Subject: Palm-sized quadcopter for indoor flying

Hello,

We sell flying toys for beginners, and our range lacks a small one for the living room. We need a mini toy quadcopter with propeller guards. We expect to sell 200,000 a year.

It has to sit on a palm and pack beside its handset: no more than 95 mm across in any direction, guards included, and 24 mm high. Keep it under 16 g, so that it does little harm when it hits something. It carries no payload.

It must fly for 0.07 hours on a charge, a little over four minutes, at a mean draw of 5 W. At half charge it should lift one and a half times its own weight, so that a beginner can catch a fall. It will hit walls at about 1 m/s from any heading, and the blades must not touch the wall or the guards when it does. It is flown indoors, in dry rooms. The flyer must be able to tell nose from tail across a dim room.

It has to work with two things we already supply. The four-channel handset is 2.4 GHz, uses the nRF24L01 radio link and should reach 20 m. The USB lead has the charging circuit in its plug, for one 3.7 V lithium cell, and ends in a two-way PicoBlade plug of 1.25 mm pitch.

Customers break propellers, so a parent must be able to fit a new one at home without tools. The battery must not come out without a tool.

Our maker is a normal toy factory. It has moulding, die casting, stamping, turning, wire and foam work, circuit assembly, painting and printing, and the usual suppliers of motors, cells, electronics and fasteners.

Please send us your proposal.

Regards,
Product manager, flying toys

---

**What the brief asks of a 16 g craft**

- Energy: 5 W × 0.07 h = 0.35 Wh, or 95 mAh at 3.7 V. The next round size is 100 mAh.
- Lift: I aim for 14.4 g flying mass, so each rotor carries 3.6 g in hover and must reach 5.4 g.
- Wall: 14.4 g at 1 m/s brings ½ × 0.0144 × 1² = 7.2 mJ into the guards.

**Design decisions**

1. **Four direct-driven rotors of 31.2 mm.** The shafts stand 23 mm from the middle on the diagonals, 32.5 mm apart, which leaves 1.3 mm between neighbouring blade tips. Rotors of about 33 mm would still fit in 95 mm. For the same thrust, though, torque grows with diameter: 0.22 × 33 / 31.2 = 0.23 mN·m, further above the motor's rated 0.20. Gearing would cure that, but it adds a gear pair, a second shaft and its bearings at each corner.

2. **A 6 × 12 mm coreless motor at each corner.**
   - It turns 19,000 rpm a volt, has 2.8 ohms and gives 0.50 mN·m an ampere. At 38,000 rpm, with the cell sagging by 0.38 V, it draws (3.7 − 0.38 − 2.0) / 2.8 = 0.47 A. That makes 0.24 mN·m, or about 0.22 after friction.
   - I estimate 6.3 g of thrust there. Hover needs about 0.13 mN·m.
   - Thrust of 0.062 N on the 0.8 mm² thrust collar is 0.08 MPa. At 2.1 m/s that makes 0.17 MPa·m/s, against the 1.8 or so that oiled sintered bronze takes.
   - At stall the can must resist 0.64 N·mm. At its 3 mm radius that is 0.21 N, shared by three crush ribs.

3. **The circuit board is the frame.** A small central board with moulded arms would need eight motor leads run through the arms, and separate wires to the lamps. Extending the 0.8 mm FR4 board along the arms adds about 0.5 g and replaces all of that with copper. A 6.1 mm hole in each arm locates a motor. A shell above and one below clamp the board and stiffen it.

4. **The cell hangs under the board, between the motors.** On top of the board, a 7 mm cell under a 1 mm wall would reach 10.6 + 7 + 1 = 18.6 mm. The blades' lowest edge is at about 18 mm and they sweep over the cell's corners. Below the board, the cell uses height that the motors need anyway. The height is then the motor's foot at 2.4, plus 12 of can, 5 of shaft and 1.6 of hub nose: 21 mm.

5. **Guards that are arcs, not hoops.**
   - Full hoops at this shaft spacing would pass 11.3 mm from the neighbour's shaft, inside its 15.6 mm blades. Spreading the rotors for one shared rail between them makes the craft 104 mm across, which is too wide, and adds up to 0.6 g of rail.
   - Each guard is therefore a 120° rail, 1.4 × 1.2 mm, on a 21.2 mm radius and level with the blades. A flat wall meets rails from every heading, with the blades at least 6 mm behind.
   - Between the ends of neighbouring rails, 21 mm would stay open to a finger or a chair leg. A moulded bar, 1.2 × 1 mm, joins them there, for 0.1 g in all.
   - Two struts, 1.1 mm wide and about 1.6 mm deep, carry each rail and pass below the blades. Between rail and blade tip there are 4.9 mm.
   - With 2.9 mm there, I estimate that a guard would take 2.4 N before they touch, too little for a corner-first hit. The longer struts are about 15% softer, which makes 0.85 × 2.4 × 4.9 / 2.9 = 3.4 N. In the struts, just beyond their gussets, that is 3.4 × 7.7 / (2 × 0.43 mm³) = 30 MPa, against about 40 at which moist PA6 yields. Whether they last through repeated hits has to be tested. The bars can only stiffen a guard, so I leave them out of the sum.

6. **Guards and lower shell in one nylon moulding.** Clipped-on guards could be replaced singly, but they add four parts and four joints just where the bumps arrive. PA6 takes repeated bending. The upper shell only sees small loads and is the face that the customer looks at, so it is gloss ABS.

7. **Open cages round the motors.** Dry rooms need no seals. Four legs steady each can at its foot and end in a round pip that serves as landing foot. The wider inboard leg has a groove for the motor's two leads.

8. **Propellers that push on.** The bore has three flats on a 0.7 mm circle, which the 0.8 mm shaft crushes by 0.05 mm each. PA6 blades are 0.6 mm thick at mid-chord from 7 to 13 mm radius, the least that fills there. Clockwise and anticlockwise rotors sit on opposite diagonals, so their torques cancel and yaw can be steered.

9. **Colour shows the heading.** White propellers and blue lamps are in front, red propellers and red lamps behind. Each lamp sits under an arm's tip and shines through a window at the foot of the guard.

10. **Power and radio.**
    - Full throttle takes 4 × 0.47 = 1.9 A, or 19C from a 25C cell. Four stalled motors take about 4.7 A, inside the 50C burst rating and below the 6 A protection trip.
    - The slide switch is rated for 0.3 A, so it carries only the logic's 50 mA or, when off, the charging current. The motors are fed directly through transistors.
    - An nRF24L01P talks to the handset through 30 mm of wire, a quarter wave, folded under the dome.
    - The PicoBlade header faces out at the tail.

**Making the pieces at 200,000 a year**

- Main board: etched, routed and populated on both faces. The routed edge is visible between the shells.
- Upper shell: injection moulded ABS, walls mostly 1 mm, 1° draft, 3° where core and cavity meet round the socket's mouth. The gate sits in a dimple on the dome.
- Lower shell: injection moulded PA6, walls mostly 0.9 mm, 0.6 mm at the battery box. The parting steps up through the guards, so no slides are needed. The gate sits in a dimple beside a foot.
- Propellers: two PA6 moulds, one for each hand, each run in white and red, 800,000 in all.
- Cell pad: die-cut self-adhesive foam.
- Antenna: bent copper wire, with a varnish that solders through.
- Bought: motors, cell with protection, chips, socket, switch, lamps, 1.2 × 4 mm screws, label.

**Wires**

- Two 0.4 mm leads leave each motor's end cap, run up the inboard leg and are soldered under the arm. A funnel in the leg gathers them as the shell closes.
- The cell's red and black leads go to one pad on each side of it. They are long enough to lay the cell beside the board while soldering.

**Assembly**

1. Populate the board, solder the antenna and glue it to the two chips under it.
2. Push the motors through their holes in a jig and solder their leads.
3. Solder the cell's leads, then stick the cell to the controller with its pad. All soldering ends before a shell is near.
4. Lay the upper shell on its back, set the board on its four spigots and press each motor home.
5. Close the lower shell, drive four screws, stick on the label.
6. Turn the craft over and press on the propellers, each hand on its own motors.

For service, four screws open the craft. For a new motor, its propeller is pulled off first, and two joints are soldered.

**Check against the brief**

| Target | Verdict |
|---|---|
| 95 mm across | Met: 2 × (23 + 21.9) = 89.8 mm |
| 24 mm high | Met: 21 mm |
| 16 g | To be weighed: 14.4 g by estimate, without the transistors, diodes, regulator, fuses and larger cell, which also count in the lift and wall sums |
| 0.07 h at 5 W | Missed: the cell's own 0.2 ohm takes 1.47² × 0.2 = 0.43 W, so it lasts 0.37 / 5.43 = 0.068 h even if all its capacity is usable. A larger cell and battery box are needed; their usable capacity is to be tested |
| 1.5 × weight | To be tested: 4 × 6.3 = 25 g, over 1.7 times |
| Wall at 1 m/s | To be tested: corner first, one guard stores ½ × 3.4 × 4.9 = 8.3 mJ by estimate, against 7.2. With 2.9 mm between rail and blade tip it would store ½ × 2.4 × 2.9 = 3.5 mJ, good for 0.7 m/s. Square on, two guards share the blow, but each is then pushed 45° off its middle, so that is to be tested too |
| Nose from tail | To be tested |
| 20 m range | To be tested: the folded antenna is a compromise |
| Handset and charging lead | Radio chip and plug met: nRF24L01P and PicoBlade header. To be tested: the lead's charging current must stay under the switch's 0.3 A and within the cell's own limit, usually 1C, here 0.1 A. The buyer must still name that current and the handset's packet format, which the controller has to follow |
| Propeller change without tools | To be tested: pull-off force. The two hands also need marks, on propellers and arms, which aren't in the model yet |
| Battery needs a tool | Met: four cross-head screws |

**Weak spots I accept, save where something must change**

- From above or below, a finger can still reach the blades. Rails and bars only keep off what comes from the side. This stays open: blade hits on a finger must be tested to EN 71-1, and if they can injure, the rotors need grilles above and below.
- Full throttle is about 10% over the motor's rated torque, so it is for bursts. Nothing limits their length yet: the controller must, to a time found by measuring how hot the motor gets.
- No fuse protects a single stalled motor; the controller must stop it. It can fail too, so each motor's feed must get a resettable fuse that passes bursts of full throttle on a full cell, (4.2 − 0.45 − 2.19) / 2.8 = 0.56 A, and trips at a stall on a nearly empty one, 3.0 / (2.8 + 0.2) = 1.0 A. That need is missed so far. Even 0.3 ohm in the fuse brings the stall down to 3.0 / 3.3 = 0.91 A, so the right part has still to be found; whether it holds through a warm flight, how soon it trips and what it costs in thrust have to be measured. The model below doesn't have it yet, and that holds up its release.
- The battery box has a closed floor, because vent slots of 2.1 mm would let a pin reach the pouch. Webs at the screws part the cell's bay from the open cages, so its heat must leave through the shell's walls; how warm the cell gets in flight has to be measured.
- A broken guard means a new lower shell.

design.py (build123d, millimetres) builds the pieces and their assembly, and ends with product, the parts list, where each made piece names the folder of its shop programs. Its other words: bodies: what moves as one, the first standing still; joins: how the copies of a body hold; joints: a tree, each at 0 in the pose drawn; holds_by: the pair that keeps a setting, or hand, or load; stops: copies that meet at the end of a range; cables: drawn only; order: each copy with the way it comes from, and how far; show: about six seconds of the product at work; yearly: how many are made in a year; spec: the ratings, loads, sizes and flows of such a product; drives: what moves each axis; balances: it walks, flies, swims or balances.

FILE: design.py
"""Nano quadcopter with propeller guards. The nose points to -y, the socket and the switch to +y."""
import math
from functools import cache

from build123d import *


# Rotors
ARM = 23  # from the middle to each shaft
ARM_ANGLES = {"rear left": 45, "rear right": 135, "front right": 225, "front left": 315}
BLADE_ANGLES = {"rear left": 5, "rear right": 2, "front right": -2, "front left": -6}  # from the arm
HEIGHT = 21

# Main board, which is also the frame
BOARD_Z, BOARD_T = 9.8, 0.8
DECK_Z = BOARD_Z + BOARD_T
DOME_R, POD_R, TAIL_Y = 11.7, 4.9, 11
ROOT_AT, WAIST_AT = 11, 17.5  # where the arm's two widths are taken
ROOT_HALF, WAIST_HALF = 3.7, 3.1
ARM_START, NECK_R, BLEND_R = 6, 3, 1
RING_D, SPIGOT_HOLE = 6.1, 2.6  # slip fits for the 6 mm cans and the upper shell's spigots
SCREW_AT, SCREW_HOLE = 15.7, 1.5
SCREW_D, SCREW_L, SCREW_PITCH, SCREW_HEAD_D, SCREW_HEAD_H = 1.2, 4, 0.45, 2.3, 1

# Shells. A row is one level of an arm: z, pod radius, half width at the root, half width at the waist.
CROWN_WALL = 1  # of the upper shell: the least that fills in ABS
WALL, BOX_WALL, FLOOR_WALL = 0.9, 0.6, 0.8  # of the nylon lower shell, its battery box and its cages' floors
DRAFT = 1
SHUT_OFF = 3  # the draft of the windows' edges, where a mould's core shuts on its cavity
SEAM = (POD_R, ROOT_HALF, WAIST_HALF)
UPPER_ARM = [(DECK_Z, *SEAM), (11.5, 4.8, 3.6, 3), (12.3, 4.7, 3.3, 2.75), (13, 4.6, 2.7, 2.25), (13.4, 4.45, 2, 1.65), (13.6, 4.25, 1.4, 1.1), (13.7, 3.8, 0.6, 0.5)]
UPPER_ARM_ROOM = [(DECK_Z, 3.9, 2.7, 2.1), (11.2, 3.85, 2.6, 2), (11.8, 3.75, 2.35, 1.8), (12.2, 3.65, 1.9, 1.45), (12.5, 3.5, 1.25, 0.95), (12.6, 3.35, 0.7, 0.55)]
LOWER_ARM = [(BOARD_Z, *SEAM), (9, 4.75, 3.6, 3), (8.1, 4.5, 3.3, 2.8), (7.3, 4.25, 2.9, 2.45), (6.75, 4, 2.4, 2), (6.5, 3.85, 1.9, 1.65)]
LOWER_ARM_ROOM = [(BOARD_Z, 3.95, 2.75, 2.15), (9, 3.8, 2.65, 2.05), (8.3, 3.6, 2.4, 1.85), (7.8, 3.45, 2.1, 1.65), (7.45, 3.35, 1.6, 1.25)]
DOME_RIM, DOME_TOP, DOME_EDGE = (11.35, 12.85), 15.8, 1
BELLY_RIM, BELLY_LOW, BELLY_EDGE = (11.4, 7.9), 4.8, 0.6
COLLAR_R, COLLAR_TOP, COLLAR_HOLE, COLLAR_EDGE = 3.75, 15.4, 4.1, 0.4
CROWN_DIMPLE_D, CROWN_DIMPLE_DEPTH, CROWN_PIP_D = 2, 0.2, 0.9  # the gate's mark in the middle of the dome
HOOD_W, HOOD_TOP, HOOD_STEP_W, HOOD_STEP_TOP, HOOD_FROM, HOOD_BLEND = 6, 15.3, 8.6, 14.6, 3, 0.3
MOUTH_W = 5  # at the foot of the socket's mouth, which narrows upward
BOSS_D, PILOT_D, PILOT_TOP = 3.2, 0.95, 13.1
SPIGOT_D, SPIGOT_L = 2.4, 0.7  # locates the board, and gives the screw two diameters of thread
RIB_D, RIB_CRUSH, RIB_Z = 0.5, 0.05, 13.2  # three crush ribs in each collar keep the can from turning
BOX_W, BOX_L, BOX_Z, BOX_CORNER, BOX_EDGE = 16.6, 19.8, 0.9, 1, 0.4
BAY_Z = BOX_Z + BOX_WALL
BAY_MOUTH_Z, BAY_MOUTH_H, BAY_MOUTH_ANGLE = 7.2, 1.2, 18  # leads the cell in
CAGE_Z, CAGE_BORE, LEG_W, LEG_EDGE = 0.9, 6.2, 1.8, 0.3
CAGE_R, LEDGE_W, LEDGE_PLAY = 3.8, 0.5, 0.1
LEG_LAND_W, CAGE_FLATS = 1.4, 16  # the strip of each narrow leg that steadies the can, and the flats that close the windows in the mould
DUCT_W, DUCT_OUT, DUCT_BLEND = 2.9, 4.5, 0.9  # the inboard leg, which takes the motor's leads
DUCT_ROOM_W, DUCT_ROOM_OUT, FUNNEL_Z, FUNNEL_H, FUNNEL_ANGLE = 1.7, 3.9, 6.6, 1.2, 28  # its groove, and the funnel that gathers the leads
PIP_D, DIMPLE_D, DIMPLE_AT = 1.6, 1.2, 2.5
WELL_D, WELL_TOP, WELL_BOSS_D = 2.6, 8.6, 4.3
SWITCH_WINDOW_W, SWITCH_WINDOW_Z = 7.2, 8.1
FIT, LEAD_IN = 0.15, 0.2  # play beside a moulded face, and the chamfer that leads into it
PLAY = 0.05  # small drafts, and the play inside bought units

# Guards, about the motor's axis. They are moulded in one with the lower shell.
RAIL_R, RAIL_Z, RAIL_W, RAIL_H, RAIL_ARC, RAIL_EDGE = 21.2, 19.3, 1.4, 1.2, 120, 0.4
BAR_W, BAR_H, BAR_EDGE, BAR_GRIP = 1.2, 1, 0.4, 1.2  # joins neighbouring rails; the grip is how many degrees it runs on inside each
STRUT_ANGLE, STRUT_T, STRUT_EDGE, ROOT_BLEND = 20, 1.1, 0.25, 0.4
STRUT_TOP = [(5.4, 12), (9.5, 12.4), (13.1, 12), (17.7, 14.7), (20.7, 19.2)]  # radius, z: root, crown, elbow, bow, rail
STRUT_BOTTOM = [(5.4, 10.35), (9.6, 10.8), (13.6, 9.9), (18.6, 13.7), (21.7, 19.2)]
GUSSET, GUSSET_T = [(4.3, 7.6), (6.1, 9.5), (8.3, 11.1)], 1  # foot, hollow and toe: each strut runs on down the saddle, beside the lamp's window
PAD_ANGLES, PAD_D, PAD_H = (-47, -20, 20, 47), 1.1, 0.06  # small round pads on the rail
SADDLE_ARC, SADDLE_Z, SADDLE_KNEE, SADDLE_WAIST, SADDLE_TOP, SADDLE_FOOT_R, SADDLE_R = 94, 7.2, 9.5, 11.2, 12.6, 4, 5.95
WINDOW_W, WINDOW_Z, WINDOW_CORNER = 2.6, 8.2, 0.5

# Propellers. A row is one section of a blade: radius, half chord in plan, rise from trailing to leading edge, thickness.
HUB_D, HUB_Z, NOSE_H, BLADE_Z = 3.2, 14.9, 1.4, 18.7
GATE_D, GATE_DEPTH = 0.8, 0.12
HUB_BORE, HUB_GRIP, BORE_TOP = 0.9, 0.7, 19.4  # three flats in the bore are crushed by the 0.8 shaft
BLADE = [(0.5, 1.25, 0.95, 0.78), (3, 1.55, 1.15, 0.69), (5, 1.9, 1.3, 0.63), (7, 2.1, 1.35, 0.6), (9, 2.2, 1.35, 0.6), (11, 2.1, 1.2, 0.6), (13, 1.7, 0.95, 0.6), (14.4, 1.15, 0.6, 0.55), (15.2, 0.65, 0.35, 0.48), (15.6, 0.2, 0.1, 0.36)]  # 0.6 at mid-chord is the least that fills in nylon
BLADE_EDGE, CAMBER = 0.15, 0.05  # the section thins to this at both edges

# Coreless motor 6 x 12
MOTOR_D, MOTOR_L, MOTOR_Z, SHAFT_D, SHAFT_OUT = 6, 12, 2.4, 0.8, 5
CAP_RIM, CAP_H, CAP_SPIGOT, CAP_ROOM_D = 0.4, 0.7, 2.2, 4.2
CAP_KEY_W, CAP_KEY_H, CAP_KEY_ANGLE = 0.8, 0.4, 45  # two keys of the cap lie in notches of the can's rim
CAN_T, TUBE_D, TUBE_Z, BUSH_D, BUSH_L = 0.25, 2, 4.2, 1.5, 1
MAGNET_D, MAGNET_L, COIL_D, COIL_T, COIL_Z, COMMUTATOR_D = 4.3, 7, 5.2, 0.3, 2.8, 1.5

# Cell, socket, switch, lamps, antenna
CELL_W, CELL_L, CELL_H, CELL_EDGE, TERRACE_L, TERRACE_H = 15, 18, 7, 1.5, 3, 3.5  # pouch size 701518, 195 Wh a litre
PROTECTION_SIZE, TAPE_W, TAPE_L, TAPE_T = (12, 2.8, 1.2), 11.8, 7.7, 0.05
CELL_Z = BAY_Z + TAPE_T
FOAM_W, FOAM_L, FOAM_T, FOAM_CORNER = 13, 10, 1, 1  # sticky on both faces and squeezed by 0.3 against the controller; it shields the pouch from the antenna's joint
CONTROLLER_SIZE, CHIP_SIZE = (5, 5, 0.55), (4, 4, 0.9)  # UFQFPN-32; QFN-24 and QFN-20
SENSOR_AT, RADIO_AT = (0, 1.8), (0, -4.4)
SOCKET_W, SOCKET_L, SOCKET_H, SOCKET_PITCH, SOCKET_Y = 4.25, 4.2, 3.4, 1.25, 10.8  # Molex PicoBlade 53261-0271
SOCKET_WING, SOCKET_WING_BACK = (7.65, 2.2, 1.8), 1  # width, length and height over its wings, and how far behind the mouth
SOCKET_TAB, SOCKET_TAB_BACK = (7.25, 2.8, 0.25), 0.4  # the same for its solder tabs
SWITCH_W, SWITCH_L, SWITCH_H, SWITCH_Y, SWITCH_TRAVEL = 6.7, 2.6, 1.4, 8.95, 1.5  # C&K PCM12
SWITCH_PINS, SWITCH_PIN, SWITCH_TAB, SWITCH_TAB_PITCH = (-2.25, 0.75, 2.25), (0.4, 0.9, 0.15), (7.7, 0.5, 0.15), 2.2
PEG_PITCH, PEG_D, PEG_L, PEG_HOLE = 3, 0.75, 0.5, 0.9  # the switch's two pegs
TAB_RELIEF_W, TAB_RELIEF_H, TAB_RELIEF_Y = 8.6, 0.45, 10.5  # room in both tail walls for the solder tabs and their lands
LEVER_W, LEVER_H, LEVER_OUT = 1.3, 1.1, 1.55
LED_SIZE, LED_AT = (0.8, 1.6, 0.6), 4  # 0603
ANTENNA_D, ANTENNA_AT, ANTENNA_R, ANTENNA_HOLE = 0.5, (5.7, -0.9), 1, 0.7
ANTENNA_Z = DECK_Z + CHIP_SIZE[2] + ANTENNA_D / 2  # it lies on both chips, and is glued to each
ANTENNA_HEADING, ANTENNA_LEG, ANTENNA_TURN, ANTENNA_TURN_R = 160, 9, 180, 3  # 30 mm of wire, a quarter wave
MOTOR_PAD, MOTOR_PAD_HOLE = (-4.4, 0.95), 0.5  # from the motor's axis
CELL_PADS, CELL_PAD_HOLE = {"red": (9.7, 0), "black": (-8.7, 0)}, 0.8  # beside the cell, one on each side
LEAD_D, CELL_LEAD_D = 0.4, 0.8
LABEL_SIZE, LABEL_T, LABEL_ANGLE = (9.4, 7.4), 0.08, 55

BOTTOM = (Align.CENTER, Align.CENTER, Align.MIN)
TOP = (Align.CENTER, Align.CENTER, Align.MAX)
ARMS = [Rot(0, 0, angle) for angle in ARM_ANGLES.values()]
PODS = [arm * Pos(ARM, 0) for arm in ARMS]
SCREWS = [arm * Pos(SCREW_AT, 0) for arm in ARMS]


def arm_outline(z, pod_r, root_half, waist_half):
    """One level of an arm along x: a tapered bar that flows into the round pod."""
    taper = (waist_half - root_half) / (WAIST_AT - ROOT_AT)
    start, end = (root_half + taper * (x - ROOT_AT) for x in (ARM_START, ARM))
    with BuildSketch(Plane.XY.offset(z)) as level:
        Polygon((ARM_START, -start), (ARM, -end), (ARM, end), (ARM_START, start), align=None)
        with Locations(Pos(ARM, 0) * Rot(0, 0, 180)):
            Circle(pod_r)
        fillet(level.vertices().filter_by_position(Axis.X, ROOT_AT, ARM), NECK_R)
    return level.sketch


def four_arms(rows):
    with BuildPart() as arm:
        loft([arm_outline(*row) for row in rows])
    return [place * arm.part for place in ARMS]


def dome(seam_z, rim, crown_z, edge, inset=0):
    """A short upright rim under a spherical crown; with inset, the room inside it."""
    inward = math.copysign(inset, seam_z - crown_z)
    corner = (rim[0] - inset, rim[1] + inward * 0.7)
    with BuildPart() as body:
        with BuildSketch(Plane.XZ) as section:
            with BuildLine():
                Polyline((0, crown_z + inward), (0, seam_z), (DOME_R - inset, seam_z), corner)
                TangentArc((0, crown_z + inward), corner, tangent=(1, 0))
            make_face()
            fillet(section.vertices().sort_by_distance((*corner, 0))[0], max(edge - inset / 2, 0.3))
        revolve(axis=Axis.Z)
    return body.part


def half_body(rows, rim, crown_z, edge):
    """A dome with four arms that blend into it."""
    seam_z = rows[0][0]
    middle, arms = dome(seam_z, rim, crown_z, edge), four_arms(rows)
    with BuildPart() as body:
        add(middle)
        add(arms)
        fillet(new_edges(middle, *arms, combined=body.part).filter_by(lambda crease: abs((crease @ 0.5).Z - seam_z) > 0.01), BLEND_R)
    return body.part


def tail_trim(z, y, up):
    """What is taken off the dome behind y, to give the flat tail with its draft."""
    with BuildPart() as trim:
        with BuildSketch(Plane.XY.offset(z)):
            with Locations((0, y + 1)):
                Rectangle(10, 2)
        extrude(amount=8 * up, taper=-DRAFT)
    return trim.part


def drafted_block(width, y0, y1, z0, z1, edge=0, draft=DRAFT):
    with BuildPart() as block:
        with BuildSketch(Plane.XY.offset(z0)):
            with Locations((0, (y0 + y1) / 2)):
                Rectangle(width, y1 - y0)
        extrude(amount=z1 - z0, taper=draft)
        if edge:
            fillet(block.edges().group_by(Axis.Z, reverse=z1 < z0)[-1], edge)
    return block.part


@cache
def upper_outside():
    """Dome, arms, motor collars and the socket's hood, as one solid."""
    with BuildPart() as collar:
        with BuildSketch(Plane.XY.offset(UPPER_ARM[3][0])):
            Circle(COLLAR_R)
        extrude(amount=COLLAR_TOP - UPPER_ARM[3][0], taper=DRAFT)
        fillet(collar.edges().sort_by(Axis.Z)[-1], COLLAR_EDGE)
    with BuildPart() as body:
        add(half_body(UPPER_ARM, DOME_RIM, DOME_TOP, DOME_EDGE))
        add(tail_trim(DECK_Z, TAIL_Y, 1), mode=Mode.SUBTRACT)
        add(drafted_block(HOOD_STEP_W, HOOD_FROM, TAIL_Y, DECK_Z, HOOD_STEP_TOP, 0.4))
        add(drafted_block(HOOD_W, HOOD_FROM, TAIL_Y, DECK_Z, HOOD_TOP, 0.3))
        fillet(body.edges(Select.NEW).filter_by(lambda crease: crease.center().Z > HOOD_STEP_TOP - 0.5 and crease.center().Y < TAIL_Y - 0.1), HOOD_BLEND)
        add([pod * collar.part for pod in PODS])
        with Locations((0, 0, DOME_TOP - CROWN_DIMPLE_DEPTH)):
            Cone(CROWN_DIMPLE_D / 2 - CROWN_DIMPLE_DEPTH, CROWN_DIMPLE_D / 2 + CROWN_DIMPLE_DEPTH, 2 * CROWN_DIMPLE_DEPTH, align=BOTTOM, mode=Mode.SUBTRACT)
            Cone(CROWN_PIP_D / 2, CROWN_PIP_D / 2 - PLAY, CROWN_DIMPLE_DEPTH, align=BOTTOM)
    return body.part


@cache
def upper_room():
    """All that is hollow in the upper shell, open toward the board."""
    arms = four_arms(UPPER_ARM_ROOM)
    with BuildPart() as room:
        add(dome(DECK_Z, DOME_RIM, DOME_TOP, DOME_EDGE, CROWN_WALL))
        add(tail_trim(DECK_Z, TAIL_Y - CROWN_WALL, 1), mode=Mode.SUBTRACT)
        add(drafted_block(HOOD_STEP_W - 2 * CROWN_WALL, HOOD_FROM, TAIL_Y - CROWN_WALL, DECK_Z, HOOD_STEP_TOP - CROWN_WALL))
        add(drafted_block(MOUTH_W, HOOD_FROM, TAIL_Y + 1, DECK_Z, DECK_Z + SOCKET_H + FIT, draft=SHUT_OFF))  # the socket's mouth
        add(drafted_block(SOCKET_WING[0] + 3 * FIT, HOOD_FROM, TAIL_Y - CROWN_WALL, DECK_Z, DECK_Z + SOCKET_WING[2] + FIT))  # its wings
        add(drafted_block(TAB_RELIEF_W, HOOD_FROM, TAB_RELIEF_Y, DECK_Z, DECK_Z + TAB_RELIEF_H))
        add(arms)
        with Locations(*[pod * Pos(0, 0, DECK_Z) for pod in PODS]):
            Cylinder(CAGE_BORE / 2, MOTOR_Z + MOTOR_L - DECK_Z, align=BOTTOM)  # seat of the 6 mm can, which is pushed up to the lip
            Cylinder(COLLAR_HOLE / 2, COLLAR_TOP - DECK_Z, align=BOTTOM)
            with Locations((0, 0, UPPER_ARM_ROOM[-1][0] - DECK_Z)):
                Cone(CAGE_BORE / 2 + LEAD_IN, CAGE_BORE / 2 - LEAD_IN, 4 * LEAD_IN, align=BOTTOM)
        with Locations(*[pod * Pos(0, 0, RIB_Z) for pod in PODS]), PolarLocations(MOTOR_D / 2 - RIB_CRUSH + RIB_D / 2, 3):
            Cylinder(RIB_D / 2, COLLAR_TOP - RIB_Z, align=BOTTOM, mode=Mode.SUBTRACT)
            Cone(RIB_D / 20, RIB_D / 2, 2 * LEAD_IN, align=TOP, mode=Mode.SUBTRACT)
        with Locations(*[screw * Pos(0, 0, DECK_Z) for screw in SCREWS]):  # screw bosses
            Cone(BOSS_D / 2, BOSS_D / 2 + PLAY, COLLAR_TOP - DECK_Z, align=BOTTOM, mode=Mode.SUBTRACT)
            Box(WALL, 2 * ROOT_HALF, COLLAR_TOP - DECK_Z, align=BOTTOM, mode=Mode.SUBTRACT)  # rib to the arm's walls
            Cylinder(PILOT_D / 2, PILOT_TOP - DECK_Z, align=BOTTOM)
    return room.part


def spigots():
    """The ends of the screw bosses, which reach into the board."""
    with BuildPart() as spigot:
        with BuildSketch(Plane.XY.offset(DECK_Z)):
            Circle(SPIGOT_D / 2)
            Circle(PILOT_D / 2, mode=Mode.SUBTRACT)
        extrude(amount=-SPIGOT_L)
        chamfer(spigot.edges().group_by(Axis.Z)[0], LEAD_IN / 2)
    return [screw * spigot.part for screw in SCREWS]


def make_upper_shell():
    with BuildPart() as shell:
        add(upper_outside())
        add(upper_room(), mode=Mode.SUBTRACT)
        add(spigots())
    return shell.part


def cage():
    """Four legs on a cross with a pip for a foot; the wide leg is the inboard one."""
    top = LOWER_ARM[-3][0]
    with BuildPart() as legs:
        with BuildSketch(Plane.XY.offset(CAGE_Z)) as cross:
            Rectangle(2 * CAGE_R, LEG_W)
            Rectangle(LEG_W, 2 * CAGE_R)
            Rectangle(DUCT_OUT, DUCT_W, align=(Align.MAX, Align.CENTER))
            fillet(cross.vertices(), 0.45)
        extrude(amount=top - CAGE_Z, taper=-DRAFT)
        fillet(legs.edges().group_by(Axis.Z)[0], LEG_EDGE)
        with BuildSketch(Plane.XY.offset(CAGE_Z)):
            Circle(PIP_D / 2)
        extrude(amount=-CAGE_Z, taper=3 * DRAFT)
        fillet(legs.edges().sort_by(Axis.Z)[0], 0.5)
        with BuildSketch(Plane.XZ):  # the inboard leg blends into the arm
            arm_z = LOWER_ARM[-1][0]
            with BuildLine():
                start, end = (-DUCT_OUT, arm_z - DUCT_BLEND - FIT), (-DUCT_OUT - DUCT_BLEND - FIT, arm_z + PLAY)
                RadiusArc(start, end, -DUCT_BLEND - 2 * FIT)
                Polyline(end, (start[0], end[1]), start)
            make_face()
        extrude(amount=DUCT_W / 2 - 2 * LEAD_IN, both=True)
        with Locations((-DIMPLE_AT, 0, CAGE_Z)):
            Cone(DIMPLE_D / 2, DIMPLE_D / 2 - 0.1, 0.15, align=BOTTOM, mode=Mode.SUBTRACT)
    return legs.part


def guard():
    """An arc rail on two cranked struts, from a saddle that grows out of the pod's tip and pilots the board. The motor's axis is z."""
    inner, heel = POD_R + FIT, (MOTOR_D / 2 + LEDGE_W, BOARD_Z)
    with BuildPart() as strut:
        with BuildSketch(Plane.XZ) as side:
            with BuildLine():
                for line in (STRUT_TOP, STRUT_BOTTOM):
                    ThreePointArc(*line[:3])
                    ThreePointArc(*line[2:])
                Line(STRUT_TOP[0], STRUT_BOTTOM[0])
                Line(STRUT_TOP[-1], STRUT_BOTTOM[-1])
            make_face()
            fillet(side.vertices().sort_by(Axis.X)[2:4], 0.6)
        extrude(amount=STRUT_T / 2, both=True)
        fillet(strut.edges().filter_by(GeomType.CIRCLE), STRUT_EDGE)
    with BuildPart() as gusset:
        with BuildSketch(Plane.XZ):
            with BuildLine():
                foot, _, toe = GUSSET
                ThreePointArc(*GUSSET)
                Polyline(toe, (inner + 2 * FIT, toe[1]), (inner + 2 * FIT, SADDLE_KNEE), (foot[0], SADDLE_KNEE), foot)
            make_face()
        extrude(amount=GUSSET_T / 2, both=True)
        fillet(gusset.edges().filter_by(GeomType.CIRCLE), STRUT_EDGE)
    with BuildPart() as rail:
        with BuildSketch(Plane.XZ.rotated((0, 0, -RAIL_ARC / 2))):
            with Locations((RAIL_R, RAIL_Z)):
                RectangleRounded(RAIL_W, RAIL_H, RAIL_EDGE)
        revolve(axis=Axis.Z, revolution_arc=RAIL_ARC)
        fillet([edge for end in rail.faces().sort_by(Axis.X)[:2] for edge in end.edges()], 0.3)
        with Locations(*[Rot(0, 0, angle) * Pos(RAIL_R, 0, RAIL_Z) for angle in PAD_ANGLES]):
            Cylinder(PAD_D / 2, RAIL_H / 2 + PAD_H, align=BOTTOM)
    struts = [Rot(0, 0, angle) for angle in (-STRUT_ANGLE, STRUT_ANGLE)]
    with BuildPart() as body:
        with BuildSketch(Plane.XZ.rotated((0, 0, -SADDLE_ARC / 2))) as section:
            knee, brim, lip = (SADDLE_R - 2 * PLAY, SADDLE_KNEE), (SADDLE_R - 2 * PLAY, SADDLE_TOP), (inner + PLAY, SADDLE_TOP)
            with BuildLine():
                ThreePointArc(knee, (SADDLE_R, SADDLE_WAIST), brim)
                Polyline(brim, lip, (inner, BOARD_Z), heel, (heel[0], SADDLE_Z), (SADDLE_FOOT_R, SADDLE_Z), knee)
            make_face()
            fillet(section.vertices().sort_by_distance((*knee, 0))[0], 1)
            fillet(section.vertices().sort_by_distance((inner, BOARD_Z, 0))[0], FIT - PLAY)
            chamfer(section.vertices().sort_by_distance((*lip, 0))[0], 2 * FIT)  # leads the board in
        revolve(axis=Axis.Z, revolution_arc=SADDLE_ARC)
        add([place * strut.part for place in struts])
        fillet(body.edges(Select.NEW), ROOT_BLEND)
        add([place * gusset.part for place in struts])
        add(rail.part)
    return body.part


def guard_bar():
    """The bar at the tail, which runs on from one guard's rail into the next."""
    motor = PODS[0].position
    lean = math.radians(ARM_ANGLES["rear left"] + RAIL_ARC / 2 - 90)  # how far a rail has turned inward at its end
    reach = motor.X / math.sin(lean)  # from the motor's axis to the centre of the bar's curve
    arc = 2 * (math.degrees(lean) + BAR_GRIP)
    with BuildPart() as bar:
        with BuildSketch(Plane.XZ.rotated((0, 0, -arc / 2))):
            with Locations((reach - RAIL_R, RAIL_Z)):
                RectangleRounded(BAR_W, BAR_H, BAR_EDGE)
        revolve(axis=Axis.Z, revolution_arc=arc)
    return Pos(0, motor.Y + reach * math.cos(lean)) * Rot(0, 0, -90) * bar.part


def lamp_window(reach):
    """The opening under the pod's tip, from the motor's axis out to reach."""
    with BuildPart() as window:
        with BuildSketch(Plane.YZ) as opening:
            with Locations((0, BOARD_Z)):
                Rectangle(WINDOW_W, BOARD_Z - WINDOW_Z, align=(Align.CENTER, Align.MAX))
            fillet(opening.vertices().group_by(Axis.Y)[0], WINDOW_CORNER)
        extrude(amount=reach)
    return window.part


@cache
def lower_outside():
    """Belly, arms, cages, guards and battery box with their lamp windows and screw wells, as one solid."""
    legs, bumper, bar, window = cage(), guard(), guard_bar(), lamp_window(SADDLE_R + PLAY)
    with BuildPart() as box:
        with BuildSketch(Plane.XY.offset(BOX_Z)):
            RectangleRounded(BOX_W, BOX_L, BOX_CORNER)
        extrude(amount=BOARD_Z - BOX_Z, taper=-DRAFT)
        fillet(box.edges().group_by(Axis.Z)[0], BOX_EDGE)
    with BuildPart() as body:
        add(half_body(LOWER_ARM, BELLY_RIM, BELLY_LOW, BELLY_EDGE))
        add(tail_trim(BOARD_Z, TAIL_Y, -1), mode=Mode.SUBTRACT)
        add(box.part)
        add([pod * legs for pod in PODS])
        add([pod * bumper for pod in PODS])
        add([Rot(0, 0, angle) * bar for angle in range(0, 360, 90)])
        add([pod * window for pod in PODS], mode=Mode.SUBTRACT)
        with Locations(*[screw * Pos(0, 0, WELL_TOP) for screw in SCREWS]):
            Cone(WELL_D / 2 + PLAY, WELL_D / 2, WELL_TOP - BELLY_LOW, align=TOP, mode=Mode.SUBTRACT)
    return body.part


@cache
def lower_room():
    """All that is hollow in the lower shell, open toward the board."""
    arms = four_arms(LOWER_ARM_ROOM)
    floor, ledge = CAGE_Z + FLOOR_WALL, MOTOR_Z - LEDGE_PLAY
    with BuildPart() as lamp:  # the lamp's window, as far out as its sill
        with BuildSketch(Plane.XY.offset(BOARD_Z)):
            Rectangle(2 * POD_R, 2 * POD_R)
        extrude(amount=WINDOW_Z - BOARD_Z, taper=SHUT_OFF)
        add(lamp_window(SADDLE_R), mode=Mode.INTERSECT)
    with BuildPart() as seat:
        with BuildSketch(Plane.XY.offset(ledge)):  # the windows' edges lean outward beside the legs' lands
            RegularPolygon(CAGE_BORE / 2, CAGE_FLATS, major_radius=False, rotation=180 / CAGE_FLATS)
        extrude(amount=LOWER_ARM_ROOM[2][0] - ledge, taper=-SHUT_OFF)
        with Locations((0, 0, ledge)):
            for angle in (0, 90):
                Box(2 * CAGE_R, LEG_LAND_W, BOARD_Z - ledge, rotation=(0, 0, angle), align=BOTTOM, mode=Mode.SUBTRACT)
            Cone(CAGE_BORE / 2, CAGE_BORE / 2 + 0.07, BOARD_Z - ledge, align=BOTTOM)  # seat of the 6 mm can
        with Locations((0, 0, LOWER_ARM_ROOM[-1][0])):
            Cone(CAGE_BORE / 2 - LEAD_IN, CAGE_BORE / 2 + LEAD_IN, 4 * LEAD_IN, align=TOP)
        with Locations((0, 0, floor)):
            Cone(CAGE_BORE / 2 - LEDGE_W - FIT, CAGE_BORE / 2 - LEDGE_W, ledge - floor, align=BOTTOM)  # room for the leads under the ledge
        for z, height, angle in ((floor, BOARD_Z - floor, DRAFT), (FUNNEL_Z, FUNNEL_H, FUNNEL_ANGLE)):
            with BuildSketch(Plane.XY.offset(z)):
                Rectangle(DUCT_ROOM_OUT, DUCT_ROOM_W, align=(Align.MAX, Align.CENTER))
            extrude(amount=height, taper=-angle)
        add(lamp.part)
    with BuildPart() as bay:
        with BuildSketch(Plane.XY.offset(BAY_Z)) as plan:
            RectangleRounded(BOX_W - 2 * BOX_WALL, BOX_L - 2 * BOX_WALL, BOX_CORNER - BOX_WALL)
        extrude(amount=BOARD_Z - BAY_Z, taper=-DRAFT)
        fillet(bay.edges().group_by(Axis.Z)[0], BOX_WALL / 3)
        extrude(Pos(0, 0, BAY_MOUTH_Z - BAY_Z) * plan.sketch, amount=BAY_MOUTH_H, taper=-BAY_MOUTH_ANGLE)
        extrude(bay.faces().filter_by(Axis.Z).sort_by(Axis.Z)[-2], amount=BOARD_Z - BAY_MOUTH_Z - BAY_MOUTH_H, dir=(0, 0, 1))
    with BuildPart() as room:
        add(dome(BOARD_Z, BELLY_RIM, BELLY_LOW, BELLY_EDGE, WALL))
        add(tail_trim(BOARD_Z, TAIL_Y - WALL, -1), mode=Mode.SUBTRACT)
        add(bay.part)
        add(drafted_block(SWITCH_WINDOW_W, SWITCH_Y - SWITCH_L, TAIL_Y + 1, BOARD_Z, SWITCH_WINDOW_Z, draft=SHUT_OFF))
        add(drafted_block(TAB_RELIEF_W, SWITCH_Y - SWITCH_L, TAB_RELIEF_Y, BOARD_Z, BOARD_Z - TAB_RELIEF_H))
        add(arms)
        add([pod * seat.part for pod in PODS])
        with Locations(*[screw * Pos(0, 0, BOARD_Z) for screw in SCREWS]):  # the wells' bosses bear on the board
            Cone(WELL_BOSS_D / 2 + 0.1, WELL_BOSS_D / 2, BOARD_Z - BELLY_LOW, align=TOP, mode=Mode.SUBTRACT)
            Box(WELL_D, 2 * ROOT_HALF, BOARD_Z - BELLY_LOW, align=TOP, mode=Mode.SUBTRACT)  # web to the arm's walls
            Cylinder(SCREW_HOLE / 2, BOARD_Z - WELL_TOP, align=TOP)
    return room.part


def make_lower_shell():
    with BuildPart() as shell:
        add(lower_outside())
        add(lower_room(), mode=Mode.SUBTRACT)
    return shell.part


def make_main_board():
    arm = arm_outline(0, *SEAM)
    with BuildPart() as board:
        with BuildSketch() as outline:
            with Locations(Rot(0, 0, 90)):
                Circle(DOME_R)
            with Locations((0, TAIL_Y)):
                Rectangle(2 * DOME_R, DOME_R, align=(Align.CENTER, Align.MIN), mode=Mode.SUBTRACT)
            add([place * arm for place in ARMS])
            fillet(outline.vertices().filter_by(lambda v: abs(math.hypot(v.X, v.Y) - DOME_R) < 0.01 and 0.1 < abs(v.Y) < TAIL_Y - 0.1 and abs(v.X) > 0.1), BLEND_R)
            with Locations(*PODS):
                Circle(RING_D / 2, mode=Mode.SUBTRACT)
            with Locations(*SCREWS):
                Circle(SPIGOT_HOLE / 2, mode=Mode.SUBTRACT)
            with Locations(ANTENNA_AT):
                Circle(ANTENNA_HOLE / 2, mode=Mode.SUBTRACT)
            with Locations((0, SWITCH_Y)), GridLocations(PEG_PITCH, 0, 2, 1):
                Circle(PEG_HOLE / 2, mode=Mode.SUBTRACT)
        extrude(amount=BOARD_T)
    return board.part


def camber_line(half, rise, lift=0):
    """Trailing edge, middle and leading edge of a blade's section, as (y, z)."""
    return [(-half, BLADE_Z - rise / 2 + lift), (0, BLADE_Z + CAMBER * 2 * half + lift), (half, BLADE_Z + rise / 2 + lift)]


def blade_section(radius, half, rise, thickness):
    with BuildSketch(Plane.YZ.offset(radius)) as section:
        with BuildLine():
            sides = []
            for way in (1, -1):
                trailing, (y, z), leading = camber_line(half, rise, way * BLADE_EDGE / 2)
                ThreePointArc(trailing, (y, z + way * (thickness - BLADE_EDGE) / 2), leading)
                sides.append((trailing, leading))
            for land in zip(*sides):
                Line(*land)
        make_face()
    return section.sketch


@cache
def make_propeller_ccw():
    """Turns anticlockwise seen from above; the bore's three flats are a press fit on the 0.8 shaft."""
    hub_r, band = HUB_D / 2, HEIGHT - NOSE_H - 2
    with BuildPart() as blade:
        loft([blade_section(*row) for row in BLADE])
    with BuildPart() as propeller:
        with BuildSketch(Plane.XZ):
            with BuildLine():
                Polyline((hub_r, HEIGHT - NOSE_H), (hub_r, band), (hub_r - PLAY, HUB_Z), (0, HUB_Z), (0, HEIGHT - GATE_DEPTH), (GATE_D / 2 - PLAY, HEIGHT - GATE_DEPTH), (GATE_D / 2, HEIGHT))
                TangentArc((hub_r, HEIGHT - NOSE_H), (GATE_D / 2, HEIGHT), tangent=(0, 1))
            make_face()
        revolve(axis=Axis.Z)
        add([blade.part, Rot(0, 0, 180) * blade.part])
        with BuildSketch(Plane.XY.offset(HUB_Z)):
            Circle(HUB_BORE / 2)
            RegularPolygon(HUB_GRIP / 2, 3, major_radius=False, mode=Mode.INTERSECT)
        extrude(amount=BORE_TOP - HUB_Z, mode=Mode.SUBTRACT)
        with Locations((0, 0, HUB_Z)):
            Cone(HUB_BORE / 2 + LEAD_IN, HUB_GRIP / 2 - PLAY, 3 * LEAD_IN, align=BOTTOM, mode=Mode.SUBTRACT)  # lead-in
    return propeller.part


def make_propeller_cw():
    with BuildPart() as propeller:
        add(make_propeller_ccw())
        mirror(about=Plane.XZ, mode=Mode.REPLACE)
    return propeller.part


def make_motor_can():
    """The steel can with its bearing tube. The motor's pieces stand on the underside of the end cap."""
    with BuildPart() as can:
        with Locations((0, 0, CAP_RIM)):
            Cylinder(MOTOR_D / 2, MOTOR_L - CAP_RIM, align=BOTTOM)
        fillet(can.edges().sort_by(Axis.Z)[-1], 0.3)
        with Locations(Rot(0, 0, CAP_KEY_ANGLE)):
            Box(2 * MOTOR_D, CAP_KEY_W, CAP_RIM + CAP_KEY_H, align=BOTTOM, mode=Mode.SUBTRACT)
        Cylinder(MOTOR_D / 2 - CAN_T, MOTOR_L - CAN_T, align=BOTTOM, mode=Mode.SUBTRACT)
        with Locations((0, 0, TUBE_Z)):
            Cylinder(TUBE_D / 2, MOTOR_L - TUBE_Z, align=BOTTOM)
            Cylinder(BUSH_D / 2, MOTOR_L - TUBE_Z, align=BOTTOM, mode=Mode.SUBTRACT)
    return can.part


def make_motor_cap():
    """Closes the can, holds the brushes and takes the shaft's end load; the leads leave its end face."""
    with BuildPart() as cap:
        Cylinder(MOTOR_D / 2, CAP_RIM, align=BOTTOM)
        with BuildSketch():
            Circle(MOTOR_D / 2)
            Rectangle(2 * MOTOR_D, CAP_KEY_W, rotation=CAP_KEY_ANGLE, mode=Mode.INTERSECT)
        extrude(amount=CAP_RIM + CAP_KEY_H)
        Cylinder(MOTOR_D / 2 - CAN_T, CAP_SPIGOT, align=BOTTOM)
        fillet(cap.edges().group_by(Axis.Z)[0], 0.15)
        with Locations((0, 0, CAP_H)):
            Cylinder(CAP_ROOM_D / 2, CAP_SPIGOT, align=BOTTOM, mode=Mode.SUBTRACT)
    return cap.part


def make_motor_magnet():
    with BuildPart() as magnet:
        with BuildSketch(Plane.XY.offset(TUBE_Z)):
            Circle(MAGNET_D / 2)
            Circle(TUBE_D / 2, mode=Mode.SUBTRACT)
        extrude(amount=MAGNET_L)
    return magnet.part


def make_motor_bush():
    with BuildPart() as bush:
        with BuildSketch():
            Circle(BUSH_D / 2)
            Circle(SHAFT_D / 2 + 0.015, mode=Mode.SUBTRACT)
        extrude(amount=BUSH_L)
    return bush.part


def make_motor_brush():
    """A wire leaf on a post in the cap; it lies against the commutator."""
    with BuildPart() as brush:
        with Locations((1.3, COMMUTATOR_D / 2 + 0.2, CAP_H)):
            Box(0.4, 0.4, CAP_SPIGOT - CAP_H, align=BOTTOM)
        with Locations((0.4, COMMUTATOR_D / 2 + 0.05, CAP_SPIGOT)):
            Box(2.2, 0.1, 0.6, align=TOP)
    return brush.part


def make_motor_rotor():
    """Shaft, commutator and the ironless cup winding."""
    with BuildPart() as rotor:
        with Locations((0, 0, COIL_Z)):
            Cylinder(COIL_D / 2, TUBE_Z + MAGNET_L - COIL_Z, align=BOTTOM)
            Cylinder(COMMUTATOR_D / 2, COIL_Z - CAP_H - 0.4, align=TOP)
        with Locations((0, 0, COIL_Z + 0.7)):
            Cylinder(COIL_D / 2 - COIL_T, MOTOR_L, align=BOTTOM, mode=Mode.SUBTRACT)
            Cylinder(BUSH_D / 2 - 0.1, TUBE_Z - COIL_Z - 0.7 - PLAY, align=BOTTOM)  # thrust collar
        with Locations((0, 0, CAP_H)):
            Cylinder(SHAFT_D / 2, MOTOR_L + SHAFT_OUT - CAP_H, align=BOTTOM)
        chamfer(rotor.edges().sort_by(Axis.Z)[-1], 0.1)
    return rotor.part


def make_cell():
    """The pouch, with the terrace where its tabs come out."""
    with BuildPart() as cell:
        Box(CELL_W, CELL_L, CELL_H, align=BOTTOM)
        fillet(cell.edges().filter_by(Axis.Y), CELL_EDGE)
        fillet(cell.faces().sort_by(Axis.Y)[0].edges(), CELL_EDGE / 2)
        with Locations((0, (CELL_L - TERRACE_L) / 2, TERRACE_H)):
            Box(CELL_W, TERRACE_L, CELL_H, align=BOTTOM, mode=Mode.SUBTRACT)
    return cell.part


def make_cell_protection():
    """The strip on the terrace that cuts off overcharge, deep discharge and a short."""
    with BuildPart() as strip:
        with Locations((0, (CELL_L - PROTECTION_SIZE[1]) / 2, TERRACE_H)):
            Box(*PROTECTION_SIZE, align=BOTTOM)
    return strip.part


def make_cell_tape():
    """Polyimide tape, folded over the cell's terminal end."""
    end, top = CELL_L / 2, TERRACE_H + PROTECTION_SIZE[2]
    with BuildPart() as tape:
        with BuildSketch(Plane.YZ):
            Polygon((end - TAPE_L, -TAPE_T), (end + TAPE_T, -TAPE_T), (end + TAPE_T, top + TAPE_T), (end - 1, top + TAPE_T), (end - 1, top), (end, top), (end, 0), (end - TAPE_L, 0), align=None)
        extrude(amount=TAPE_W / 2, both=True)
    return tape.part


def make_cell_pad():
    with BuildPart() as pad:
        with BuildSketch():
            RectangleRounded(FOAM_W, FOAM_L, FOAM_CORNER)
        extrude(amount=FOAM_T)
    return pad.part


def make_controller():
    """From z = 0 down."""
    with BuildPart() as chip:
        Box(*CONTROLLER_SIZE, align=TOP)
    return chip.part


def make_chip():
    """The package of the inertial sensor and of the radio."""
    with BuildPart() as chip:
        Box(*CHIP_SIZE, align=BOTTOM)
    return chip.part


@cache
def make_socket_pin():
    """Passes through the socket's back wall and down to its pad."""
    back = -SOCKET_L
    with BuildPart() as pin:
        with BuildSketch(Plane.YZ):
            Polygon((-0.9, 1.5), (-0.9, 1.9), (-1.1, 2), (back - 0.4, 2), (back - 0.4, 0.3), (back - 0.9, 0.3), (back - 0.9, 0), (back, 0), (back, 1.4), (-1.1, 1.4), align=None)
        extrude(amount=0.15, both=True)
    return pin.part


def make_charging_socket():
    """Two-pin right-angle header of 1.25 mm pitch; its mouth is at y = 0, and takes a 3.3 x 2.6 plug."""
    pin, depth = make_socket_pin(), SOCKET_L - 1
    with BuildPart() as socket:
        with Locations((0, -SOCKET_L / 2, 0)):
            Box(SOCKET_W, SOCKET_L, SOCKET_H, align=BOTTOM)
        for size, back in ((SOCKET_WING, SOCKET_WING_BACK), (SOCKET_TAB, SOCKET_TAB_BACK)):
            with Locations((0, -back, 0)):
                Box(*size, align=(Align.CENTER, Align.MAX, Align.MIN))
        with Locations((0, 0, 0.5)):
            Box(3.3, 2 * depth, 2.6, align=BOTTOM, mode=Mode.SUBTRACT)
        Box(0.3, 2 * depth, 1, align=BOTTOM, mode=Mode.SUBTRACT)  # key slot
        with Locations((0, 0, SOCKET_H)):
            Box(3.3, 1.6, 1, align=TOP, mode=Mode.SUBTRACT)  # latch relief
        add([Pos(side * SOCKET_PITCH / 2, 0) * pin for side in (-1, 1)], mode=Mode.SUBTRACT)
    return socket.part


def make_switch_body():
    """Hangs under the board, from z = 0 down."""
    with BuildPart() as body:
        Box(SWITCH_W, SWITCH_L, SWITCH_H, align=TOP)
        with Locations(*[(x, -SWITCH_L / 2) for x in SWITCH_PINS]):
            Box(*SWITCH_PIN, align=(Align.CENTER, Align.MAX, Align.MAX))
        with GridLocations(0, SWITCH_TAB_PITCH, 1, 2):
            Box(*SWITCH_TAB, align=TOP)
        with GridLocations(PEG_PITCH, 0, 2, 1):
            Cylinder(PEG_D / 2, PEG_L, align=BOTTOM)
        with Locations((0, 0, -SWITCH_H / 2)):
            Box(2 * LEVER_W + SWITCH_TRAVEL, SWITCH_L - 0.8, LEVER_H + 2 * PLAY, mode=Mode.SUBTRACT)
            with Locations((0, SWITCH_L / 2, 0)):
                Box(LEVER_W + SWITCH_TRAVEL + 2 * PLAY, 1, LEVER_H + 2 * PLAY, mode=Mode.SUBTRACT)
    return body.part


def make_switch_slider():
    with BuildPart() as slider:
        with Locations((0, 0, -SWITCH_H / 2)):
            Box(2 * LEVER_W, SWITCH_L - 0.8 - 2 * PLAY, LEVER_H)
            Box(LEVER_W, SWITCH_L / 2 + LEVER_OUT, LEVER_H, align=(Align.CENTER, Align.MIN, Align.CENTER))
        fillet(slider.faces().sort_by(Axis.Y)[-1].edges(), 0.15)
    return slider.part


def make_lamp():
    """Chip LED, from z = 0 down."""
    with BuildPart() as lamp:
        Box(*LED_SIZE[:2], 0.25, align=TOP)
        with BuildSketch():
            Rectangle(LED_SIZE[0], LED_SIZE[1] - 0.4)
        extrude(amount=-LED_SIZE[2])
        fillet(lamp.edges().group_by(Axis.Z)[0], 0.15)
    return lamp.part


def make_antenna():
    """Rises from its hole in the board and lies in a hairpin on the two chips."""
    rise = ANTENNA_Z - BOARD_Z - ANTENNA_R
    with BuildPart() as antenna:
        with BuildLine() as path:
            stem = Line((0, 0, 0), (0, 0, rise))
            knee = TangentArc(stem @ 1, (ANTENNA_R, 0, rise + ANTENNA_R), tangent=(0, 0, 1))
            leg = Line(knee @ 1, knee @ 1 + (ANTENNA_LEG, 0, 0))
            bow = JernArc(leg @ 1, (1, 0, 0), ANTENNA_TURN_R, ANTENNA_TURN)
            Line(bow @ 1, bow @ 1 + (bow % 1) * ANTENNA_LEG)
        with BuildSketch():
            Circle(ANTENNA_D / 2)
        sweep(path=path.line)
    return antenna.part


def make_screw():
    """Thread-forming pan head screw for plastics, with a cross recess and a blunt end."""
    with BuildPart() as screw:
        Cylinder(SCREW_HEAD_D / 2, SCREW_HEAD_H, align=BOTTOM)
        fillet(screw.edges().sort_by(Axis.Z)[-1], 0.45)
        Cylinder(SCREW_D / 2, SCREW_L, align=TOP)
        chamfer(screw.edges().sort_by(Axis.Z)[0], 0.15)
        with BuildSketch(Plane.XY.offset(SCREW_HEAD_H)):
            Rectangle(1.3, 0.3)
            Rectangle(0.3, 1.3)
        extrude(amount=-0.55, mode=Mode.SUBTRACT)
    return screw.part


def make_label():
    with BuildPart() as label:
        with BuildSketch():
            Ellipse(LABEL_SIZE[0] / 2, LABEL_SIZE[1] / 2)
        extrude(amount=-LABEL_T)
    return label.part

POD = dict(zip(ARM_ANGLES, PODS))
MOTORS = [pod * Pos(0, 0, MOTOR_Z) for pod in PODS]

if __name__ == "__main__":
    ccw, cw = make_propeller_ccw(), make_propeller_cw()
    can, cap, magnet, bush, brush, rotor = make_motor_can(), make_motor_cap(), make_motor_magnet(), make_motor_bush(), make_motor_brush(), make_motor_rotor()
    lamp, pin, screw, chip = make_lamp(), make_socket_pin(), make_screw(), make_chip()
    blades = {name: POD[name] * Rot(0, 0, BLADE_ANGLES[name]) for name in POD}
    assembly = Compound(children=[
        Pos(0, 0, BOARD_Z) * make_main_board(),  # Main board-1
        Location() * make_upper_shell(),  # Upper shell-1
        Location() * make_lower_shell(),  # Lower shell-1
        blades["rear left"] * ccw,  # Red propeller CCW-1
        blades["rear right"] * cw,  # Red propeller CW-1
        blades["front right"] * ccw,  # White propeller CCW-1
        blades["front left"] * cw,  # White propeller CW-1
        *[motor * can for motor in MOTORS],  # Motor can
        *[motor * cap for motor in MOTORS[::2]],  # Motor cap CCW
        *[motor * cap for motor in MOTORS[1::2]],  # Motor cap CW
        *[motor * magnet for motor in MOTORS],  # Motor magnet
        *[motor * Pos(0, 0, z) * bush for motor in MOTORS for z in (TUBE_Z, MOTOR_L - BUSH_L)],  # Motor bush
        *[motor * Rot(0, 0, angle) * brush for motor in MOTORS for angle in (0, 180)],  # Motor brush
        *[motor * rotor for motor in MOTORS],  # Motor rotor
        Pos(0, 0, CELL_Z) * make_cell(),  # Cell-1
        Pos(0, 0, CELL_Z) * make_cell_protection(),  # Cell protection-1
        Pos(0, 0, CELL_Z) * make_cell_tape(),  # Cell tape-1
        Pos(0, 0, CELL_Z + CELL_H) * make_cell_pad(),  # Cell pad-1
        Pos(0, 0, BOARD_Z) * make_controller(),  # Controller-1
        Pos(*SENSOR_AT, DECK_Z) * chip,  # Inertial sensor-1
        Pos(*RADIO_AT, DECK_Z) * chip,  # Radio-1
        Pos(0, SOCKET_Y, DECK_Z) * make_charging_socket(),  # Charging socket-1
        *[Pos(side * SOCKET_PITCH / 2, SOCKET_Y, DECK_Z) * pin for side in (-1, 1)],  # Socket pin
        Pos(0, SWITCH_Y, BOARD_Z) * make_switch_body(),  # Switch body-1
        Pos(-SWITCH_TRAVEL / 2, SWITCH_Y, BOARD_Z) * make_switch_slider(),  # Switch slider-1
        *[pod * Pos(LED_AT, 0, BOARD_Z) * lamp for pod in PODS[:2]],  # Red LED
        *[pod * Pos(LED_AT, 0, BOARD_Z) * lamp for pod in PODS[2:]],  # Blue LED
        Pos(*ANTENNA_AT, BOARD_Z) * Rot(0, 0, ANTENNA_HEADING) * make_antenna(),  # Antenna-1
        *[place * Pos(0, 0, WELL_TOP) * Rot(180, 0, 0) * screw for place in SCREWS],  # Screw
        Pos(0, 0, BOX_Z) * Rot(0, 0, LABEL_ANGLE) * make_label(),  # Label-1
    ])


def at(place, *point):
    return [round(v, 3) for v in (place * Pos(*point)).position]


def way(place, *direction):
    return [round(v, 3) for v in (place * Pos(*direction)).position - place.position]


def motor_lead(pod, side, colour):
    """Out of the end cap's face, round its rim on three diameters' radius, and up the inboard leg to its pad under the arm."""
    y, bend = side * 0.6 * LEAD_D, 3 * LEAD_D + PLAY
    duct, low = -(DUCT_ROOM_OUT - LEAD_D / 2 - PLAY), CAGE_Z + FLOOR_WALL + LEAD_D / 2 + PLAY
    points = [((2, y, MOTOR_Z), (-1, 0, -1)), ((0.8, y, low), (-1, 0, 0)), ((duct + bend, y, low), (-1, 0, 0)), ((duct, y, low + bend), (0, 0, 1)), ((duct, y, FUNNEL_Z), (0, 0, 1)),
              ((MOTOR_PAD[0], side * MOTOR_PAD[1], BOARD_Z), (0, 0, 1))]
    return {"d": LEAD_D, "finish": f"{colour} plastic", "through": [["frame", at(pod, *point), way(pod, *direction)] for point, direction in points]}


def cell_lead(colour, lane):
    """From the far end of the protection strip across the terrace, and along the cell's side to its hole: long enough to lay the cell beside the board."""
    x, y = CELL_PADS[colour]
    side, z = math.copysign(1, x), CELL_Z + TERRACE_H + PROTECTION_SIZE[2] + CELL_LEAD_D / 2 + PLAY
    points = [((-side * 4, lane, z), (side, 0, 0)), ((side * 2, lane, z), (side, 0, 0)), ((side * 6.3, 7, 7.9), (side, -0.35, 0.45)), ((side * 8.8, 3.2, 8.9), (side * 0.15, -1, 0.05)),
              ((x, y, BOARD_Z), (0.25 * (x - side * 8.8), -1, 0.7))]
    return {"d": CELL_LEAD_D, "finish": f"{colour} plastic", "through": [["frame", list(point), list(direction)] for point, direction in points]}


def copies(name, count):
    return [f"{name}-{k + 1}" for k in range(count)]


MOTOR = "coreless DC motor 0612, 6 x 12, 3.7 V 2 W, 0.8 shaft"
CELL = "LiPo pouch cell 701518, 3.7 V 100 mAh, 25C and 50C in bursts, with protection circuit that trips at 6 A"
SWITCH = "miniature slide switch PCM12, SPDT, side lever, 6 V 0.3 A"
SOCKET = "wire-to-board socket PicoBlade 53261-0271, 2 pins, 1.25 pitch, 1 A"
PROPELLERS = ["Red propeller CCW-1", "Red propeller CW-1", "White propeller CCW-1", "White propeller CW-1"]
CAPS = ["Motor cap CCW-1", "Motor cap CW-1", "Motor cap CCW-2", "Motor cap CW-2"]
LAMPS = copies("Red LED", 2) + copies("Blue LED", 2)
CHIPS = ["Inertial sensor-1", "Radio-1"]
ROTORS = [f"{name} rotor" for name in ARM_ANGLES]
SENSES = [1, -1, 1, -1]  # anticlockwise from above is +
LEAD_COLOURS = {1: ("white", "black"), -1: ("red", "blue")}


def motor_parts(k):
    return [f"Motor can-{k + 1}", CAPS[k], f"Motor magnet-{k + 1}", f"Motor rotor-{k + 1}", *(f"Motor {part}-{2 * k + j}" for part in ("bush", "brush") for j in (1, 2))]


def spin(turns, seconds):
    """Runs each rotor, in its own sense, until it has made so many turns."""
    return {"move": {rotor: sense * 360 * count for rotor, sense, count in zip(ROTORS, SENSES, turns)}, "seconds": seconds, "steady": True}


product = {
    "name": "Nano quadcopter with propeller guards",
    "yearly": 200000,
    "pieces": {
        "Main board": {"folder": "main_board", "material": "FR4", "finish": "#9c2a22 plastic"},
        "Upper shell": {"folder": "upper_shell", "material": "ABS", "finish": "gloss black plastic"},
        "Lower shell": {"folder": "lower_shell", "material": "PA6", "finish": "black plastic"},  # with the four guards
        "Red propeller CCW": {"folder": "propeller_ccw", "material": "PA6", "finish": "#f83a28 plastic"},
        "Red propeller CW": {"folder": "propeller_cw", "material": "PA6", "finish": "#f83a28 plastic"},
        "White propeller CCW": {"folder": "propeller_ccw", "material": "PA6", "finish": "#f6f1d8 plastic"},
        "White propeller CW": {"folder": "propeller_cw", "material": "PA6", "finish": "#f6f1d8 plastic"},
        "Cell pad": {"folder": "cell_pad", "material": "foam", "finish": "black foam"},
        "Antenna": {"folder": "antenna", "material": "copper", "finish": "copper"},
        "Motor can": {"bought": MOTOR, "material": "steel", "finish": "nickel", "grams": 0.45},
        "Motor cap CCW": {"bought": MOTOR, "material": "PA6", "finish": "#6a2c8c plastic", "grams": 0.04},
        "Motor cap CW": {"bought": MOTOR, "material": "PA6", "finish": "#e8e2cc plastic", "grams": 0.04},
        "Motor magnet": {"bought": MOTOR, "material": "NdFeB", "finish": "nickel", "grams": 0.57},
        "Motor bush": {"bought": MOTOR, "material": "sintered bronze", "finish": "bronze", "grams": 0.008},
        "Motor brush": {"bought": MOTOR, "material": "phosphor bronze", "finish": "brass", "grams": 0.003},
        "Motor rotor": {"bought": MOTOR, "material": "steel", "finish": "steel", "grams": 0.24},
        "Cell": {"bought": CELL, "finish": "aluminium", "grams": 2.65},
        "Cell protection": {"bought": CELL, "material": "FR4", "finish": "green plastic", "grams": 0.14},
        "Cell tape": {"bought": CELL, "finish": "#d9a514 plastic", "grams": 0.01},
        "Controller": {"bought": "microcontroller STM32F031K4U, UFQFPN-32, 2 to 3.6 V", "finish": "black plastic", "grams": 0.04},
        "Inertial sensor": {"bought": "six-axis inertial sensor MPU-6050, QFN-24, 2.4 to 3.4 V", "finish": "black plastic", "grams": 0.04},
        "Radio": {"bought": "2.4 GHz transceiver nRF24L01P, QFN-20, 1.9 to 3.6 V", "finish": "black plastic", "grams": 0.04},
        "Charging socket": {"bought": SOCKET, "material": "PA6", "finish": "#e6d9a8 plastic", "grams": 0.05},
        "Socket pin": {"bought": SOCKET, "material": "brass C260", "finish": "tin"},
        "Switch body": {"bought": SWITCH, "finish": "black plastic", "grams": 0.06},
        "Switch slider": {"bought": SWITCH, "material": "PA6", "finish": "#c9a23c plastic", "grams": 0.01},
        "Red LED": {"bought": "LED 0603 red 2 V 20 mA", "finish": "#ff3020 plastic", "grams": 0.002},
        "Blue LED": {"bought": "LED 0603 blue 2.8 V 20 mA", "finish": "#2850ff plastic", "grams": 0.002},
        "Screw": {"bought": f"thread-forming screw for plastics {SCREW_D} x {SCREW_L}, cross pan head, type B blunt end", "material": "steel", "finish": "blackened steel", "threads": [{"male": True, "d": SCREW_D, "pitch": -SCREW_PITCH, "from": [0, 0, 0], "to": [0, 0, -SCREW_L]}]},
        "Label": {"bought": "self-adhesive oval paper label", "material": "card", "finish": "white paint", "grams": 0.005},
    },
    "bodies": {"frame": ["Main board-1"], **{rotor: [f"Motor rotor-{k + 1}", PROPELLERS[k]] for k, rotor in enumerate(ROTORS)}, "slider": ["Switch slider-1"]},
    "joins": [
        *[[f"Motor can-{k + 1}", "Upper shell-1", "press"] for k in range(4)],  # on the collars' crush ribs
        *[[PROPELLERS[k], f"Motor rotor-{k + 1}", "press"] for k in range(4)],
        *[[part, "Main board-1", "solder"] for part in ["Controller-1", *CHIPS, "Charging socket-1", *copies("Socket pin", 2), "Switch body-1", "Antenna-1", *LAMPS]],
        *[["Antenna-1", chip, "glue"] for chip in CHIPS],  # a dab of silicone on each
        *[["Cell pad-1", part, "glue"] for part in ("Cell-1", "Controller-1")],
        ["Label-1", "Lower shell-1", "glue"],
    ],
    "joints": [
        *[{"name": rotor, "type": "hinge", "on": "frame", "moves": rotor, "at": at(pod, 0, 0, MOTOR_Z + MOTOR_L), "axis": [0, 0, 1]} for rotor, pod in zip(ROTORS, PODS)],
        {"name": "power switch", "type": "slide", "on": "frame", "moves": "slider", "at": [-SWITCH_TRAVEL / 2, SWITCH_Y, BOARD_Z - SWITCH_H / 2], "axis": [1, 0, 0], "range": [0, SWITCH_TRAVEL], "holds_by": ["Switch slider-1", "Switch body-1"]},
    ],
    "stops": [{"joint": "power switch", "at": end, "between": ["Switch slider-1", "Switch body-1"]} for end in (0, SWITCH_TRAVEL)],
    # Direct drive, 19,000 rpm a volt and 2.8 ohms, from a cell of 0.2 ohms with its protection. Hover: 28,700 rpm, 0.13 mN m and 3.6 g of thrust a rotor.
    # Full throttle at half charge: 38,000 rpm, 0.22 mN m and 6.3 g, 1.75 times the weight in all.
    # With 3.7 V at its leads a motor gives its rated torque at 45,000 rpm, and stalls at 1.3 A and 0.64 mN m.
    "drives": [{"joint": rotor, "by": [f"Motor can-{k + 1}", f"Motor rotor-{k + 1}"], "rated": 0.0002, "peak": 0.0006, "speed": 45000 * 6} for k, rotor in enumerate(ROTORS)],
    "balances": True,
    # VBAT, 3.7 V from the cell by the red and the black lead: 1.2 A in hover, 1.9 A (19C) on full throttle, and 4.7 A (47C) with all four motors stalled on a full cell.
    # It feeds the motors directly, not through the switch; its copper and the return are laid for 4 x 1.3 A.
    # VSW, VBAT through the slide switch, 50 mA: the regulator U4. With the switch off, the charging socket reaches the cell instead.
    # The charge circuit sits in the plug of the USB lead, not in the craft.
    # +3V0 from U4, 50 mA, held down to 3.1 V on VSW: controller U1, inertial sensor U2 (I2C), radio U3 (SPI) with the antenna, and the lamps.
    # Each motor: a low-side MOSFET (Q1 to Q4, 5 A) with a flywheel diode, by two leads up the inboard leg of its cage.
    # The controller reads the cell against its own reference, ramps the throttle, and stops the motors after a crash or on a low cell.
    # Switching off lets the gate resistors shut all four MOSFETs. There are no brakes and no encoders.
    "cables": [
        *[motor_lead(pod, side, colour) for pod, sense in zip(PODS, SENSES) for side, colour in zip((1, -1), LEAD_COLOURS[sense])],
        cell_lead("red", CELL_L / 2 - TERRACE_L + CELL_LEAD_D),
        cell_lead("black", CELL_L / 2 - TERRACE_L + 2 * CELL_LEAD_D + LEAD_IN),
    ],
    # All soldering is done on the bare board, away from the shells. The craft is then built on its back, in the upper shell, and turned over only for the propellers.
    "order": [
        {"put": ["Upper shell-1"]},
        {"group": "board", "steps": [
            {"put": ["Main board-1"]},
            {"put": CHIPS, "from": [0, 0, 1], "travel": 8},
            {"put": ["Charging socket-1", *copies("Socket pin", 2)], "from": [0, 0, 1], "travel": 8},
            {"put": ["Switch body-1", "Switch slider-1"], "from": [0, 0, -1], "travel": 8},
            {"put": ["Controller-1", *LAMPS], "from": [0, 0, -1], "travel": 8},
            {"put": ["Antenna-1"], "from": [0, 0, 1], "travel": 8},
            # Each motor goes through its ring, leads inboard; a jig holds it at its height while the leads are soldered.
            *[{"put": motor_parts(k), "from": [0, 0, -1], "travel": 16} for k in range(4)],
            # The cell's leads are soldered last, while it lies beside the board; then its pad sticks it to the controller.
            {"group": "battery", "steps": [{"put": ["Cell-1", "Cell protection-1", "Cell tape-1"]}, {"put": ["Cell pad-1"], "from": [0, 0, 1], "travel": 5}]},
            {"put": ["@battery"], "from": [0, 0, -1], "travel": 12},
        ]},
        {"put": ["@board"], "from": [0, 0, -1], "travel": 14},  # onto the four spigots; each motor is pressed home to its collar's lip
        {"put": ["Lower shell-1"], "from": [0, 0, -1], "travel": 22},  # its saddles find the pods, its funnels the leads
        {"put": copies("Screw", 4), "from": [0, 0, -1], "travel": 14},
        {"put": ["Label-1"], "from": [0, 0, -1], "travel": 5},
        {"put": PROPELLERS, "from": [0, 0, 1], "travel": 8},
    ],
    "show": [
        {"move": {"power switch": SWITCH_TRAVEL}, "seconds": 0.6},
        {"light": True, "seconds": 0.6},
        spin((1, 1, 1, 1), 1),  # spool up
        spin((5, 5, 5, 5), 1.4),  # hover
        spin((10, 10, 8, 8), 1.2),  # forward: the rear pair runs faster
        spin((15, 13, 13, 11), 1.2),  # yaw: one diagonal runs faster
    ],
    "spec": {
        "grams": 14.4,
        "size": [None, None, HEIGHT],
        "volts": 3.7,
        "watts": 5,
        "run_hours": 0.07,
    },
}
